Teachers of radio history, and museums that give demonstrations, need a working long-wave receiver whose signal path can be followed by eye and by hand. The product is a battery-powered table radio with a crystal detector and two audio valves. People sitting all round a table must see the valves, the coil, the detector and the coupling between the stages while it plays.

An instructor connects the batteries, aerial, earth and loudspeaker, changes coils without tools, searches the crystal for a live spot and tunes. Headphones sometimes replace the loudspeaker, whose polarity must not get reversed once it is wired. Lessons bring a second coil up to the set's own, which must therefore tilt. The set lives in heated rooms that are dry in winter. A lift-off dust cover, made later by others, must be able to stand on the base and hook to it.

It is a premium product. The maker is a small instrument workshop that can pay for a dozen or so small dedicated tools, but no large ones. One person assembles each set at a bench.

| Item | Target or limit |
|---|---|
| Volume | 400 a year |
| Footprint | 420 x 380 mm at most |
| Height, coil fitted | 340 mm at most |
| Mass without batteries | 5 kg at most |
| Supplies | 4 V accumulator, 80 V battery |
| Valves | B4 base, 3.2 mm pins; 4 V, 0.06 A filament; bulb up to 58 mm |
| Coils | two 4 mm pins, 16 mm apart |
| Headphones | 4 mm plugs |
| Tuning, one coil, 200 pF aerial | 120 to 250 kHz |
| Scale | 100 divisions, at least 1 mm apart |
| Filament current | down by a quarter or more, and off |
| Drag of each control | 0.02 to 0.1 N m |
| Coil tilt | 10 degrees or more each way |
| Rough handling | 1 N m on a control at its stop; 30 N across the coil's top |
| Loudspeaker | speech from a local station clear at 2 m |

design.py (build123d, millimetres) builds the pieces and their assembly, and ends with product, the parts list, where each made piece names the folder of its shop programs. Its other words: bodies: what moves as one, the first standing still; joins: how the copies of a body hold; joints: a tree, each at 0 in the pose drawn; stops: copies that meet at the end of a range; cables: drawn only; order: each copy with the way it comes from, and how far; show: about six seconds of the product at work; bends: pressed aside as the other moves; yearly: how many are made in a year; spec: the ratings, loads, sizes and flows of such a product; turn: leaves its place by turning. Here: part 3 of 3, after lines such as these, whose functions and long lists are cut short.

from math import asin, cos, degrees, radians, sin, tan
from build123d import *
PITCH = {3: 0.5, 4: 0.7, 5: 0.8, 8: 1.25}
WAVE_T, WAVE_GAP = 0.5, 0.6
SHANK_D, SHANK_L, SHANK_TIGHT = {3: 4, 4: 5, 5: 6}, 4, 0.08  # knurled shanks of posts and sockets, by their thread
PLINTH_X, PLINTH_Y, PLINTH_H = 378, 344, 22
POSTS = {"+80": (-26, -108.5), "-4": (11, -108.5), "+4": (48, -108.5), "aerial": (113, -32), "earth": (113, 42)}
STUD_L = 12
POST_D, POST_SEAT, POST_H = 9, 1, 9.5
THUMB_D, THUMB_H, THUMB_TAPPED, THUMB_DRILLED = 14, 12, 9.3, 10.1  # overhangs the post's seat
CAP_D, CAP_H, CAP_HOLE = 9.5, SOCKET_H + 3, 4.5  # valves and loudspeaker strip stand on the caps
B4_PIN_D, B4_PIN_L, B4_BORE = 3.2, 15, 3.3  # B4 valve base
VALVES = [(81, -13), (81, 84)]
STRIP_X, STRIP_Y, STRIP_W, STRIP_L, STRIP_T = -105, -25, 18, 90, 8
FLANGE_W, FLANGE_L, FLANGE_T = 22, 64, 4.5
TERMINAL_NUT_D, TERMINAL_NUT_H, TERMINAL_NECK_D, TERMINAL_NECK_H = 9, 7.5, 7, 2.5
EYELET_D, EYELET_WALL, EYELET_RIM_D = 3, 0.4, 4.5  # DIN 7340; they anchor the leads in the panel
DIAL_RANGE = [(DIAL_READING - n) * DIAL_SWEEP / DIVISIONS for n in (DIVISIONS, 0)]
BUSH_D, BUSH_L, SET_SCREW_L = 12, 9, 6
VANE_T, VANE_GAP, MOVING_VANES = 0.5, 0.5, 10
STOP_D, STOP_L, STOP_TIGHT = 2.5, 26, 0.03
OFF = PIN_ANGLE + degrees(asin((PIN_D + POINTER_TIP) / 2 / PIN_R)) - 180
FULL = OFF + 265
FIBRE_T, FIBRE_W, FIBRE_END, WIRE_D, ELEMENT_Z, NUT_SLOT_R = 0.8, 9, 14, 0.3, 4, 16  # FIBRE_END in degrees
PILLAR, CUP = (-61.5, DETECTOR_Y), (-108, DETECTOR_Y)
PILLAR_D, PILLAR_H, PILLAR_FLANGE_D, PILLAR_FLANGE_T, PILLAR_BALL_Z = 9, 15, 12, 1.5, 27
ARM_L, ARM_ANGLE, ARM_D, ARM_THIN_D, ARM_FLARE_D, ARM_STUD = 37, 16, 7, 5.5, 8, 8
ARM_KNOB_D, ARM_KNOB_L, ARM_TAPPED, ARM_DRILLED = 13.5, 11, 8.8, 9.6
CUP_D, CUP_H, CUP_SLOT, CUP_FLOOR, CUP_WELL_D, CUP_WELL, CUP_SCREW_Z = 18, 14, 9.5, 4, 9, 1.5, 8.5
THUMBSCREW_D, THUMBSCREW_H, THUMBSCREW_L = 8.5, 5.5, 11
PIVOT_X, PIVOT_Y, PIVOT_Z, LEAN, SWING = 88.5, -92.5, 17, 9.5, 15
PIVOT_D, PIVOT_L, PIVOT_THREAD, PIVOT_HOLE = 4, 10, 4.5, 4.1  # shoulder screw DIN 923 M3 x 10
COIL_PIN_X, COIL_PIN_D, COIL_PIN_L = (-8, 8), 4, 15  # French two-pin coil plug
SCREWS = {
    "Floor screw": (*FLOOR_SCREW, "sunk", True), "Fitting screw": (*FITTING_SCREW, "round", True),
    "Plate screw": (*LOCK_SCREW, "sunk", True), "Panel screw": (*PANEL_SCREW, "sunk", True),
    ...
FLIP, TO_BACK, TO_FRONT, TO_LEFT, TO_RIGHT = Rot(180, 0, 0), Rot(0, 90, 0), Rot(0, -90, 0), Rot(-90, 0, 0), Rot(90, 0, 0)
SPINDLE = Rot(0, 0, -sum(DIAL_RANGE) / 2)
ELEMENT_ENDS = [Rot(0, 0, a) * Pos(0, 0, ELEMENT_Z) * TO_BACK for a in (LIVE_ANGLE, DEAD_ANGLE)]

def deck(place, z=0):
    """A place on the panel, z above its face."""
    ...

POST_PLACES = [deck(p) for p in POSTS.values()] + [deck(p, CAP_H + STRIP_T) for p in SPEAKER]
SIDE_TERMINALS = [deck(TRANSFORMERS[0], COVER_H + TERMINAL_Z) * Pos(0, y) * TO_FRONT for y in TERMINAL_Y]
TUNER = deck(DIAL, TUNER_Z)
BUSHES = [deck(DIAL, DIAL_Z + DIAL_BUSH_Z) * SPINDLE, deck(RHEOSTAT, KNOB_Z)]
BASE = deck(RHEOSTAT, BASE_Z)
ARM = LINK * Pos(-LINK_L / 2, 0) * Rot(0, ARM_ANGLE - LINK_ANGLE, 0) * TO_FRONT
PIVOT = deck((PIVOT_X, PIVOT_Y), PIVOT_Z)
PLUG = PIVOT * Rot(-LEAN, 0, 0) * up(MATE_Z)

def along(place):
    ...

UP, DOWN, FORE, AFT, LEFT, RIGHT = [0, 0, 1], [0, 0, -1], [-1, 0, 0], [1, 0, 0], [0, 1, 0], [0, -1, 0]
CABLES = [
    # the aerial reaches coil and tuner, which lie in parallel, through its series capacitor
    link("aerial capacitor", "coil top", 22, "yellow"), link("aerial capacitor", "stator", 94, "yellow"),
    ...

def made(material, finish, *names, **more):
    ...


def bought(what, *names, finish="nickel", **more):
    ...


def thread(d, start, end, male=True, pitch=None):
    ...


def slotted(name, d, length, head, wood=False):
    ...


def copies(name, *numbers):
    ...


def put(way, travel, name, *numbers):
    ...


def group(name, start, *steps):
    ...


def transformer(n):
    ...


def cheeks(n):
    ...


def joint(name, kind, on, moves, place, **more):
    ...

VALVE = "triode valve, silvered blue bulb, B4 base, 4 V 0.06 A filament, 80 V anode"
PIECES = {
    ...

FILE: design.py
    **made("brass C360", "#7d6f62 nickel", "Crystal cup"),
    **made("brass C360", "copper", "Detector pillar", "Detector arm", "Swivel cheek"),
    **made("brass C360", "brass", "Lock stud", "Sleeve", "Knob bush", "Rheostat shaft", "Coil socket"),
    **made("phosphor bronze", "bronze", "Tuning shaft", "Coil pin"),  # hard-drawn CuSn8 bar, yield 500 MPa

    **made("phosphor bronze", "nickel", "Speaker post", "Stout speaker post"),
    **made("brass C260", "brass", "Catch", "Tongue", "Lock plate", "Contact strip"),
    **made("brass C260", "nickel", "Pointer", "Coil bracket", "Solder tag", "Terminal clip"),  # the bracket's strip is half-hard
    **made("brass C260", "blackened brass", "Plug plate"),
    **made("phosphor bronze", "bronze", "Wiper", flexible=True),  # spring-hard strip
    **made("phosphor bronze", "silver", "Whisker", flexible=True),
    **made("phosphor bronze", "tin", "Hooked lead", "Looped lead"),
    **made("card", "#7a3b2e plastic", "Bare strip"),  # vulcanised fibre
    **bought(VALVE, "Valve base", finish="black plastic", material="bakelite", grams=22),
    **bought(VALVE, "Valve bulb", finish="#1c28c8 chrome", material="glass", grams=20),  # blue glass, silvered inside
    **bought(VALVE, "Valve electrodes", finish="dark grey", material="glass", grams=6),  # nickel on a glass stem
    **bought("open audio transformer 1:3, 5000 and 15000 turns", "Wound core", finish="black paint",
             material="steel", grams=400),
    **bought("honeycomb coil, 250 turns, 4 mH", "Honeycomb winding", finish="#96582f paint",
             material="cotton-covered copper", grams=100),  # the colour is shellac
    **bought("waxed linen twine", "Lashing", finish="#2e2622 fabric", material="twine", grams=0.5, flexible=True),
    **bought("adhesive cloth tape", "Coil tape", finish="#a8683c fabric", material="fabric", grams=0.1),
    **bought(f"constantan wire {WIRE_D} mm, 4.3 m, 30 ohm", "Resistance winding", material="constantan", grams=3),
    **bought("galena crystal", "Galena", finish="steel", material="galena", grams=3),
    **bought("mica capacitor 2 nF 250 V", "Mica capacitor", finish="brown plastic", material="mica and brass", grams=4),
    **bought("mica capacitor 39 pF 500 V", "Aerial capacitor", finish="brown plastic", material="mica and brass", grams=2),
    **bought("toothed locking solder tag M4", "Ring tag", finish="tin", material="phosphor bronze"),
    **bought("toothed locking solder tag M3", "Small ring tag", finish="tin", material="phosphor bronze"),
    **bought("hexagon moulding insert M3, DIN 16903", "Block insert", finish="brass", material="brass",
             threads=[thread(3, 0, FLANGE_T, False)]),
    **bought(f"slotted shoulder screw M3, shoulder {PIVOT_D} x {PIVOT_L}, DIN 923", "Pivot screw", material="steel",
             threads=[thread(3, -PIVOT_L, -PIVOT_L - PIVOT_THREAD)]),
    **bought("ISO4032 M3", "Small panel nut", "Block nut", "Base nut", "Swivel nut", "Cheek nut"),
    **bought("ISO4032 M4", "Panel nut", "Cover nut", "Foot nut", "Tie nut", "Tuner nut", "Wiper nut"), **bought("ISO4035 M5", "Strip nut"),
    **bought("ISO4032 M8", "Rotor nut"), **bought("ISO7089 M4", "Panel washer", "Wiper washer", "Thrust washer"),
    **bought("ISO7089 M3", "Terminal washer", "Bracket washer"),
    **bought(f"curved spring washer 6.4 x 12 x 0.2, 1.4 high when free, 16 N at {WAVE_GAP}", "Spring washer", material="spring steel"),
    **bought(f"tubular rivet DIN 7340 A {EYELET_D} x {EYELET_WALL} x 7", "Eyelet", finish="tin", material="brass", set=True),
    **bought("DIN137 M3", "Swivel washer", "Small lock washer"), **bought("DIN137 M4", "Pivot washer", "Block washer", "Lock washer"),
    **bought("DIN137 M8", "Rotor washer"), **bought(f"ISO4026 M3x{SET_SCREW_L}", "Set screw"),
    **bought(f"hardened dowel pin {STOP_D} m6 x {STOP_L}, ISO 8734", "Stop dowel", finish="steel", material="hardened steel 100Cr6"),
    **{name: slotted(name, *size) for name, size in SCREWS.items()}}
THREADS = {
    "Binding post": [thread(4, POST_SEAT, POST_H), thread(4, -SHANK_L, -STUD_L)],
    **{name: [thread(4, POST_SEAT, POST_H), thread(5, -SHANK_L, -STRIP_T)] for name in ("Speaker post", "Stout speaker post")},
    "Post nut": [thread(4, 0, THUMB_TAPPED, False)], "Terminal nut": [thread(3, 0, TERMINAL_NUT_H, False)],
    "Thumbscrew": [thread(4, 0, -THUMBSCREW_L)],
    "Crystal cup": [thread(4, 0, -STUD_L), thread(4, [0, -CUP_SLOT / 2, CUP_SCREW_Z], [0, -CUP_D / 2, CUP_SCREW_Z], False)],
    "Detector arm": [thread(3, ARM_L, ARM_L + ARM_STUD)], "Arm knob": [thread(3, 0, ARM_TAPPED, False)]}

VANES = range(1, MOVING_VANES + 1)
PANEL_POSTS, STRIP_POSTS = copies("Binding post", *range(1, 6)), ["Stout speaker post-1", "Speaker post-1"]
PANEL_SOCKETS = copies("Socket", *range(1, 10)) + copies("Wide socket", 1, 2, 3)
ORDER = [
    group("block 1", "Ribbed block-1", put(FORE, 20, "Block nut", 1, 2, 3, 4), put(AFT, 20, "Terminal clip", 1, 2, 3, 4),
          put(AFT, 40, "Terminal screw", 1, 2, 3, 4), put(FORE, 20, "Terminal washer", 1, 2, 3, 4),
          {"put": copies("Hooked lead", 1, 2, 3, 4), "path": [[-14, 0, 0], [0, 0, 130]]}, put(FORE, 20, "Terminal nut", 1, 2, 3, 4)),
    group("block 2", "Finned block-1", put(UP, 20, "Block insert", 1, 2, 3, 4),  # they are already moulded in
          put(UP, 20, "Solder tag", 1, 2, 3, 4), put(UP, 130, "Looped lead", 1, 2, 3, 4),
          {"put": copies("Tag screw", 1, 2, 3, 4), "path": [[0, 0, 11], [0, 4.2, 0], [0, 0, 2.2], [0, 2, 0], [0, 0, 30]]}),
    transformer(1), transformer(2),
    group("tuner", "End plate-1", put(UP, 60, "Tie bolt", 1, 2, 3), put(DOWN, 60, "Sleeve", 1, 2, 3), put(DOWN, 60, "Spring washer", 1),
          put(DOWN, 100, "Tuning shaft"), put(along(SPINDLE * TO_BACK), 55, "Stop dowel"), put(DOWN, 50, "Fixed vane", 1),
          *[{"put": layer, "from": DOWN, "travel": 50} for n in VANES for layer in (
              copies("Moving vane", n) + copies("Stator spacer", 3 * n - 2, 3 * n - 1, 3 * n),
              copies("Fixed vane", n + 1) + copies("Rotor spacer", n))],
          put(DOWN, 30, "Tie nut", 1, 2, 3), *[put(DOWN, 30, name) for name in ("Rotor washer", "Rotor nut", "Thrust washer")],
          put(DOWN, 30, "Tie nut", 4, 5, 6),
          group("lower plate", "Thrust plate-1", put(UP, 15, "Pigtail screw"), put(DOWN, 15, "Ring tag", 10), put(DOWN, 15, "Tuner nut", 4)),
          put(DOWN, 30, "@lower plate"), put(DOWN, 30, "Tie nut", 7, 8, 9), put(DOWN, 30, "Ring tag", 9), put(DOWN, 30, "Tuner nut", 5)),
    group("element", "Bare strip-1", {"put": ["Resistance winding-1"], "in_place": "wound"}),
    group("rheostat", "Rheostat base-1", put(DOWN, 15, "Base nut", 1, 2), put(DOWN, 20, "@element"),
          put(along(ELEMENT_ENDS[0]), 20, "Small ring tag", 15), put(along(ELEMENT_ENDS[1]), 20, "Small lock washer", 1),
          *[put(along(end), 30, "Element screw", n) for n, end in enumerate(ELEMENT_ENDS, 1)],
          put(UP, 15, "Base nut", 3), put(DOWN, 15, "Contact strip"), put(DOWN, 20, "Element screw", 3),
          put(UP, 30, "Rheostat shaft"), put(DOWN, 15, "Spring washer", 2), put(DOWN, 15, "Wiper"), put(DOWN, 15, "Wiper washer"),
          put(DOWN, 15, "Wiper nut")),
    group("holder", "Coil holder-1", put(along(PLUG), 40, "Coil socket", 1, 2), *cheeks(1),
          *[put(way, 40, name, n) for n, way in ((1, AFT), (2, FORE)) for name in ("Coil bracket", "Pivot washer", "Pivot screw")]),
    group("coil", "Coil plug-1", put(along(PLUG * FLIP), 40, "Coil pin", 1, 2), *cheeks(2),
          *[put(way, 40, name, n) for n, way in ((1, AFT), (2, FORE)) for name in ("Plug plate", "Plug screw")],
          put(along(PLUG), 30, "Honeycomb winding"), put(along(PLUG * TO_LEFT), 45, "Coil ring"), put(along(PLUG * TO_RIGHT), 20, "Coil tape"),
          {"put": copies("Lashing", 1, 2), "in_place": "wound"}),
    group("arm", "Detector arm-1", put(along(ARM), 15, "Arm knob"), put(along(ARM * TO_FRONT), 20, "Whisker")),
    group("strip", "Speaker strip-1", put(UP, 30, "Speaker post"), put(UP, 30, "Stout speaker post"),
          put(DOWN, 30, "Strip nut", 1, 2), put(UP, 20, "Post nut", 6, 7)),
    group("panel", "Panel-1", put(UP, 20, "Eyelet", *range(1, 9)), put(UP, 20, "Socket", *range(1, 10)),
          put(UP, 40, "Wide socket", 1, 2, 3), put(UP, 40, "Socket cap", *range(1, 13)),
          put(UP, 40, "Binding post", *range(1, 6)), put(UP, 40, "Stop pin"),
          put(UP, 40, "Detector pillar"), put(UP, 50, "Crystal cup"), put(UP, 50, "@holder"),
          put(DOWN, 20, "Panel washer", *range(1, 8)), put(DOWN, 20, "Ring tag", *range(1, 7)), put(DOWN, 20, "Aerial capacitor"),
          put(DOWN, 20, "Lock washer"), put(DOWN, 20, "Panel nut", *range(1, 8)), put(DOWN, 20, "Bracket washer", 1, 2, 3, 4),
          put(DOWN, 20, "Small ring tag", *range(1, 15)), put(DOWN, 20, "Small lock washer", 2, 3),
          put(DOWN, 20, "Bracket screw", 1, 2, 3, 4), put(DOWN, 20, "Small panel nut", *range(1, 14)),
          put(DOWN, 40, "@rheostat"), put(UP, 60, "Base screw", 1, 2), put(UP, 60, "Stop screw"), put(DOWN, 20, "Base nut", 4, 5, 6),
          put(UP, 70, "Tuner screw", 1, 2, 3), put(DOWN, 30, "Sleeve", 4, 5, 6), put(DOWN, 60, "@tuner"),
          {"put": copies("Tuner nut", 1, 2, 3), "path": [[0, 0, -6], [-70, 0, 0]]},
          put(UP, 70, "@transformer 1"), put(UP, 140, "@transformer 2"), put(UP, 130, "Foot screw", *range(1, 9)),
          put(DOWN, 90, "Ring tag", 7, 8), put(DOWN, 90, "Foot nut", *range(1, 9)), put(DOWN, 90, "Mica capacitor"),
          # the wiring is soldered now; the bushes are already moulded into their knobs
          group("knob", "Rheostat knob-1", put(DOWN, 15, "Knob bush", 2), put(DOWN, 15, "Pointer")), put(UP, 120, "@knob"),
          group("dial", "Dial-1", put(DOWN, 30, "Knob bush", 1)), put(UP, 120, "@dial"),
          *[{"put": copies("Set screw", n), "path": [list(20 * Plane(bush).x_dir), [0, 0, 120]]} for n, bush in enumerate(BUSHES, 1)]),
    {"put": ["Front rail-1"]}, put(RIGHT, 50, "Side rail", 1), put(LEFT, 50, "Side rail", 2), put(AFT, 50, "Rear rail"), put(UP, 30, "Floor"),
    put(UP, 30, "Side wall", 1, 2), put(FORE, 80, "Front wall"), put(AFT, 80, "Rear wall"), put(DOWN, 50, "Floor screw", 1, 2, 3, 4),
    put(FORE, 20, "Catch", 1, 2), put(FORE, 30, "Fitting screw", 1, 2, 3, 4), put(AFT, 20, "Tongue", 1, 2),
    put(AFT, 30, "Fitting screw", 5, 6, 7, 8), group("lock", "Lock plate-1", put(UP, 10, "Lock stud", 1, 2)), put(UP, 130, "@lock"),
    put(UP, 140, "Plate screw", 1, 2), put(UP, 100, "@panel"), put(UP, 140, "Panel screw", *range(1, 8)), put(UP, 120, "Post nut", *range(1, 6)),
    put(UP, 120, "Galena"), put(RIGHT, 90, "Thumbscrew"),
    group("far cheek", "Swivel cheek-2", put(LEFT, 20, "Swivel screw"), put(RIGHT, 20, "Swivel nut", 2)),
    {"put": ["@far cheek"], "path": [[0, 16, 0], [0, 0, 100]]}, put(RIGHT, 90, "@arm"),
    *[put(RIGHT, 90, name) for name in ("Swivel cheek", "Swivel washer", "Swivel nut")], put(UP, 110, "@strip"),
    *[{"put": [f"Valve {part}-{n}" for part in ("base", "bulb", "electrodes")], "from": UP, "travel": 120} for n in (1, 2)],
    put(along(PLUG), 100, "@coil")]

product = {
    "name": "Two-valve battery receiver with galena detector",
    "yearly": 400,
    "pieces": {name: {**piece, "threads": THREADS[name]} if name in THREADS else piece for name, piece in PIECES.items()},
    "bodies": {
        "frame": [],
        "rotor": ["Dial-1", "Knob bush-1", "Set screw-1", "Tuning shaft-1", "Stop dowel-1", "Rotor washer-1", "Rotor nut-1",
                  *copies("Moving vane", *VANES), *copies("Rotor spacer", *VANES)],
        "wiper": ["Rheostat knob-1", "Knob bush-2", "Set screw-2", "Pointer-1", "Rheostat shaft-1",
                  "Wiper-1", "Wiper washer-1", "Wiper nut-1"],
        "swivel": ["Swivel cheek-1", "Swivel cheek-2", "Swivel screw-1", "Swivel washer-1", *copies("Swivel nut", 1, 2)],
        "arm": ["Detector arm-1", "Arm knob-1", "Whisker-1"],
        "thumbscrew": ["Thumbscrew-1"],
        "crystal": ["Galena-1"],
        "holder": ["Coil holder-1", "Cheek bolt-1", "Cheek nut-1",
                   *[c for name in ("Coil socket", "Coil cheek", "Pivot screw") for c in copies(name, 1, 2)]],
        "coil": ["Coil plug-1", "Coil cheek-3", "Coil cheek-4", "Cheek bolt-2", "Cheek nut-2", "Honeycomb winding-1", "Coil ring-1",
                 "Coil tape-1", *[c for name in ("Coil pin", "Plug plate", "Plug screw", "Lashing") for c in copies(name, 1, 2)]],
        "strip": ["Speaker strip-1", *STRIP_POSTS, *copies("Strip nut", 1, 2)],
        **{f"post nut {n}": copies("Post nut", n) for n in range(1, 8)},
        **{f"terminal nut {n}": copies("Terminal nut", n) for n in range(1, 5)},
        **{f"valve {n}": [f"Valve {part}-{n}" for part in ("base", "bulb", "electrodes")] for n in (1, 2)}},
    "joins": [
        *[[f"{end} {kind}-1", f"Side {kind}-{n}", "glue"] for end in ("Front", "Rear") for kind in ("rail", "wall") for n in (1, 2)],
        *[["Floor-1", c, "glue"] for c in ("Front rail-1", "Rear rail-1", "Side rail-1", "Side rail-2")],
        *[[c, "Lock plate-1", "solder"] for c in copies("Lock stud", 1, 2)],
        *[["Mica capacitor-1", c, "solder"] for c in copies("Hooked lead", 1, 2)],
        *[[c, "Panel-1", "stake"] for c in copies("Eyelet", *range(1, 9))],  # the rim is rolled over
        *[[c, f"Eyelet-{n}", "solder"] for n, c in enumerate(copies("Hooked lead", 1, 2, 3, 4) + copies("Looped lead", 1, 2, 3, 4), 1)],
        *[[c, "Panel-1", "press"] for c in PANEL_POSTS + PANEL_SOCKETS], *[[c, "Speaker strip-1", "press"] for c in STRIP_POSTS],
        *[[f"Socket cap-{n}", c, "glue"] for n, c in enumerate(PANEL_SOCKETS, 1)],
        *[["Finned block-1", c, "overmould"] for c in copies("Block insert", 1, 2, 3, 4)],
        ["Pointer-1", "Rheostat knob-1", "glue"], ["Resistance winding-1", "Bare strip-1", "tie"],
        ["Arm knob-1", "Detector arm-1", "glue"],
        *[[f"Lashing-{n}", c, "tie"] for n in (1, 2) for c in ("Honeycomb winding-1", f"Plug plate-{n}")],
        *[[c, "Honeycomb winding-1", "glue"] for c in ("Coil ring-1", "Coil tape-1")], ["Whisker-1", "Detector arm-1", "solder"],
        ["Dial-1", "Knob bush-1", "overmould"], ["Rheostat knob-1", "Knob bush-2", "overmould"],
        ["Stop dowel-1", "Tuning shaft-1", "press"]],
    "joints": [
        joint("tuning", "hinge", "frame", "rotor", TUNER, range=DIAL_RANGE, holds_by=["Spring washer-1", "Tuning shaft-1"]),
        joint("filaments", "hinge", "frame", "wiper", BASE, range=[OFF, FULL], holds_by=["Spring washer-2", "Wiper-1"]),
        # each ball's range depends on how the other stands; it is given with the other raised
        joint("swivel", "ball", "frame", "swivel", deck(PILLAR, PILLAR_BALL_Z),
              range={"tilt": [-30, 125], "lean": [-7, 7], "turn": [-180, 180]},
              holds_by=["Swivel cheek-1", "Detector pillar-1"], after={"whisker.lean": -60}),
        joint("whisker", "ball", "swivel", "arm", ARM, range={"tilt": [-7, 7], "lean": [-145, 0], "turn": [-180, 180]},
              holds_by=["Swivel cheek-1", "Detector arm-1"], after={"swivel.tilt": 45}),
        joint("crystal clamp", "screw", "frame", "thumbscrew", deck(CUP, CUP_SCREW_Z) * TO_RIGHT, pitch=PITCH[4], range=[0, 5400],
              comes_out=True),
        joint("crystal", "slide", "frame", "crystal", deck(CUP), range=[0, CUP_H], after={"crystal clamp": 3240, "whisker.lean": -60},
              loose=True),  # clamped in use, and loose only once the thumbscrew is backed off
        *[joint(f"post {n}", "screw", "frame" if n <= len(POSTS) else "strip", f"post nut {n}", place, pitch=PITCH[4], range=[0, 4680],
                comes_out=True) for n, place in enumerate(POST_PLACES, 1)],
        *[joint(f"terminal {n}", "screw", "frame", f"terminal nut {n}", place, pitch=PITCH[3], range=[0, 5760], comes_out=True)
          for n, place in enumerate(SIDE_TERMINALS, 1)],
        joint("coil swing", "hinge", "frame", "holder", PIVOT * TO_BACK, range=[LEAN - SWING, LEAN + SWING],
              holds_by=["Coil bracket-1", "Coil holder-1"]),  # a spring washer presses each of the two brackets on
        # all split pins grip; they are drawn open, and close as they enter their sockets
        joint("coil plug", "slide", "holder", "coil", PLUG, range=[0, COIL_PIN_L + 5], comes_out=True,
              holds_by=["Coil pin-1", "Coil socket-1"]),
        joint("speaker plug", "slide", "frame", "strip", POST_PLACES[5], range=[0, B4_PIN_L + 5], comes_out=True,
              holds_by=["Stout speaker post-1", "Wide socket-1"]),
        *[joint(f"valve {n}", "slide", "frame", f"valve {n}", deck(p, CAP_H), range=[0, B4_PIN_L + 5], comes_out=True,
                holds_by=[f"Valve base-{n}", f"Socket-{4 * n}"]) for n, p in enumerate(VALVES, 1)]],

    "stops": [
        {"joint": "tuning", "at": DIAL_RANGE[0], "between": ["Stop dowel-1", "Sleeve-4"]},
        {"joint": "tuning", "at": DIAL_RANGE[1], "between": ["Stop dowel-1", "Sleeve-5"]},
        {"joint": "filaments", "at": OFF, "between": ["Pointer-1", "Stop pin-1"]},
        {"joint": "filaments", "at": FULL, "between": ["Rheostat knob-1", "Stop screw-1"]},
        *[{"joint": "coil swing", "at": LEAN + a, "between": ["Coil holder-1", "Panel-1"]} for a in (-SWING, SWING)],
        {"joint": "crystal clamp", "at": 0, "between": ["Thumbscrew-1", "Galena-1"]},
        *[{"joint": f"post {n}", "at": 0, "between": [f"Post nut-{n}", c]} for n, c in enumerate(PANEL_POSTS + STRIP_POSTS, 1)],
        *[{"joint": f"terminal {n}", "at": 0, "between": [f"Terminal nut-{n}", f"Hooked lead-{n}"]} for n in range(1, 5)],
        {"joint": "coil plug", "at": 0, "between": ["Coil plug-1", "Coil holder-1"]},
        {"joint": "speaker plug", "at": 0, "between": ["Strip nut-1", "Socket cap-10"]},
        *[{"joint": f"valve {n}", "at": 0, "between": [f"Valve base-{n}", f"Socket cap-{4 * n}"]} for n in (1, 2)]],
    "bends": [["Wiper-1", "Resistance winding-1"], ["Wiper-1", "Bare strip-1"], ["Whisker-1", "Galena-1"]],
    "cables": CABLES,
    "order": ORDER,
    "show": [
        {"move": {"coil plug": 18, "filaments": OFF}, "seconds": 0.6}, {"move": {"coil plug": 0}, "seconds": 0.6},
        {"move": {"filaments": 30}, "seconds": 0.4}, {"light": True, "move": {"filaments": 190}, "seconds": 0.9},
        {"move": {"whisker.lean": -30}, "seconds": 0.6}, {"move": {"whisker.lean": 0}, "seconds": 0.6},
        {"move": {"tuning": DIAL_RANGE[1]}, "seconds": 0.9}, {"move": {"tuning": DIAL_RANGE[0]}, "seconds": 1.2},
        {"move": {"tuning": 0}, "seconds": 0.7}],
    "spec": {"size": [PLINTH_X, PLINTH_Y, None], "volts": 80, "watts": 0.8,  # direct current: 80 V, 4 mA and 4 V, 0.12 A
             "loads": [{"joint": "tuning", "newton_metres": 1}, {"joint": "filaments", "newton_metres": 1},
                       {"joint": "coil swing", "newtons": 30}]},
}
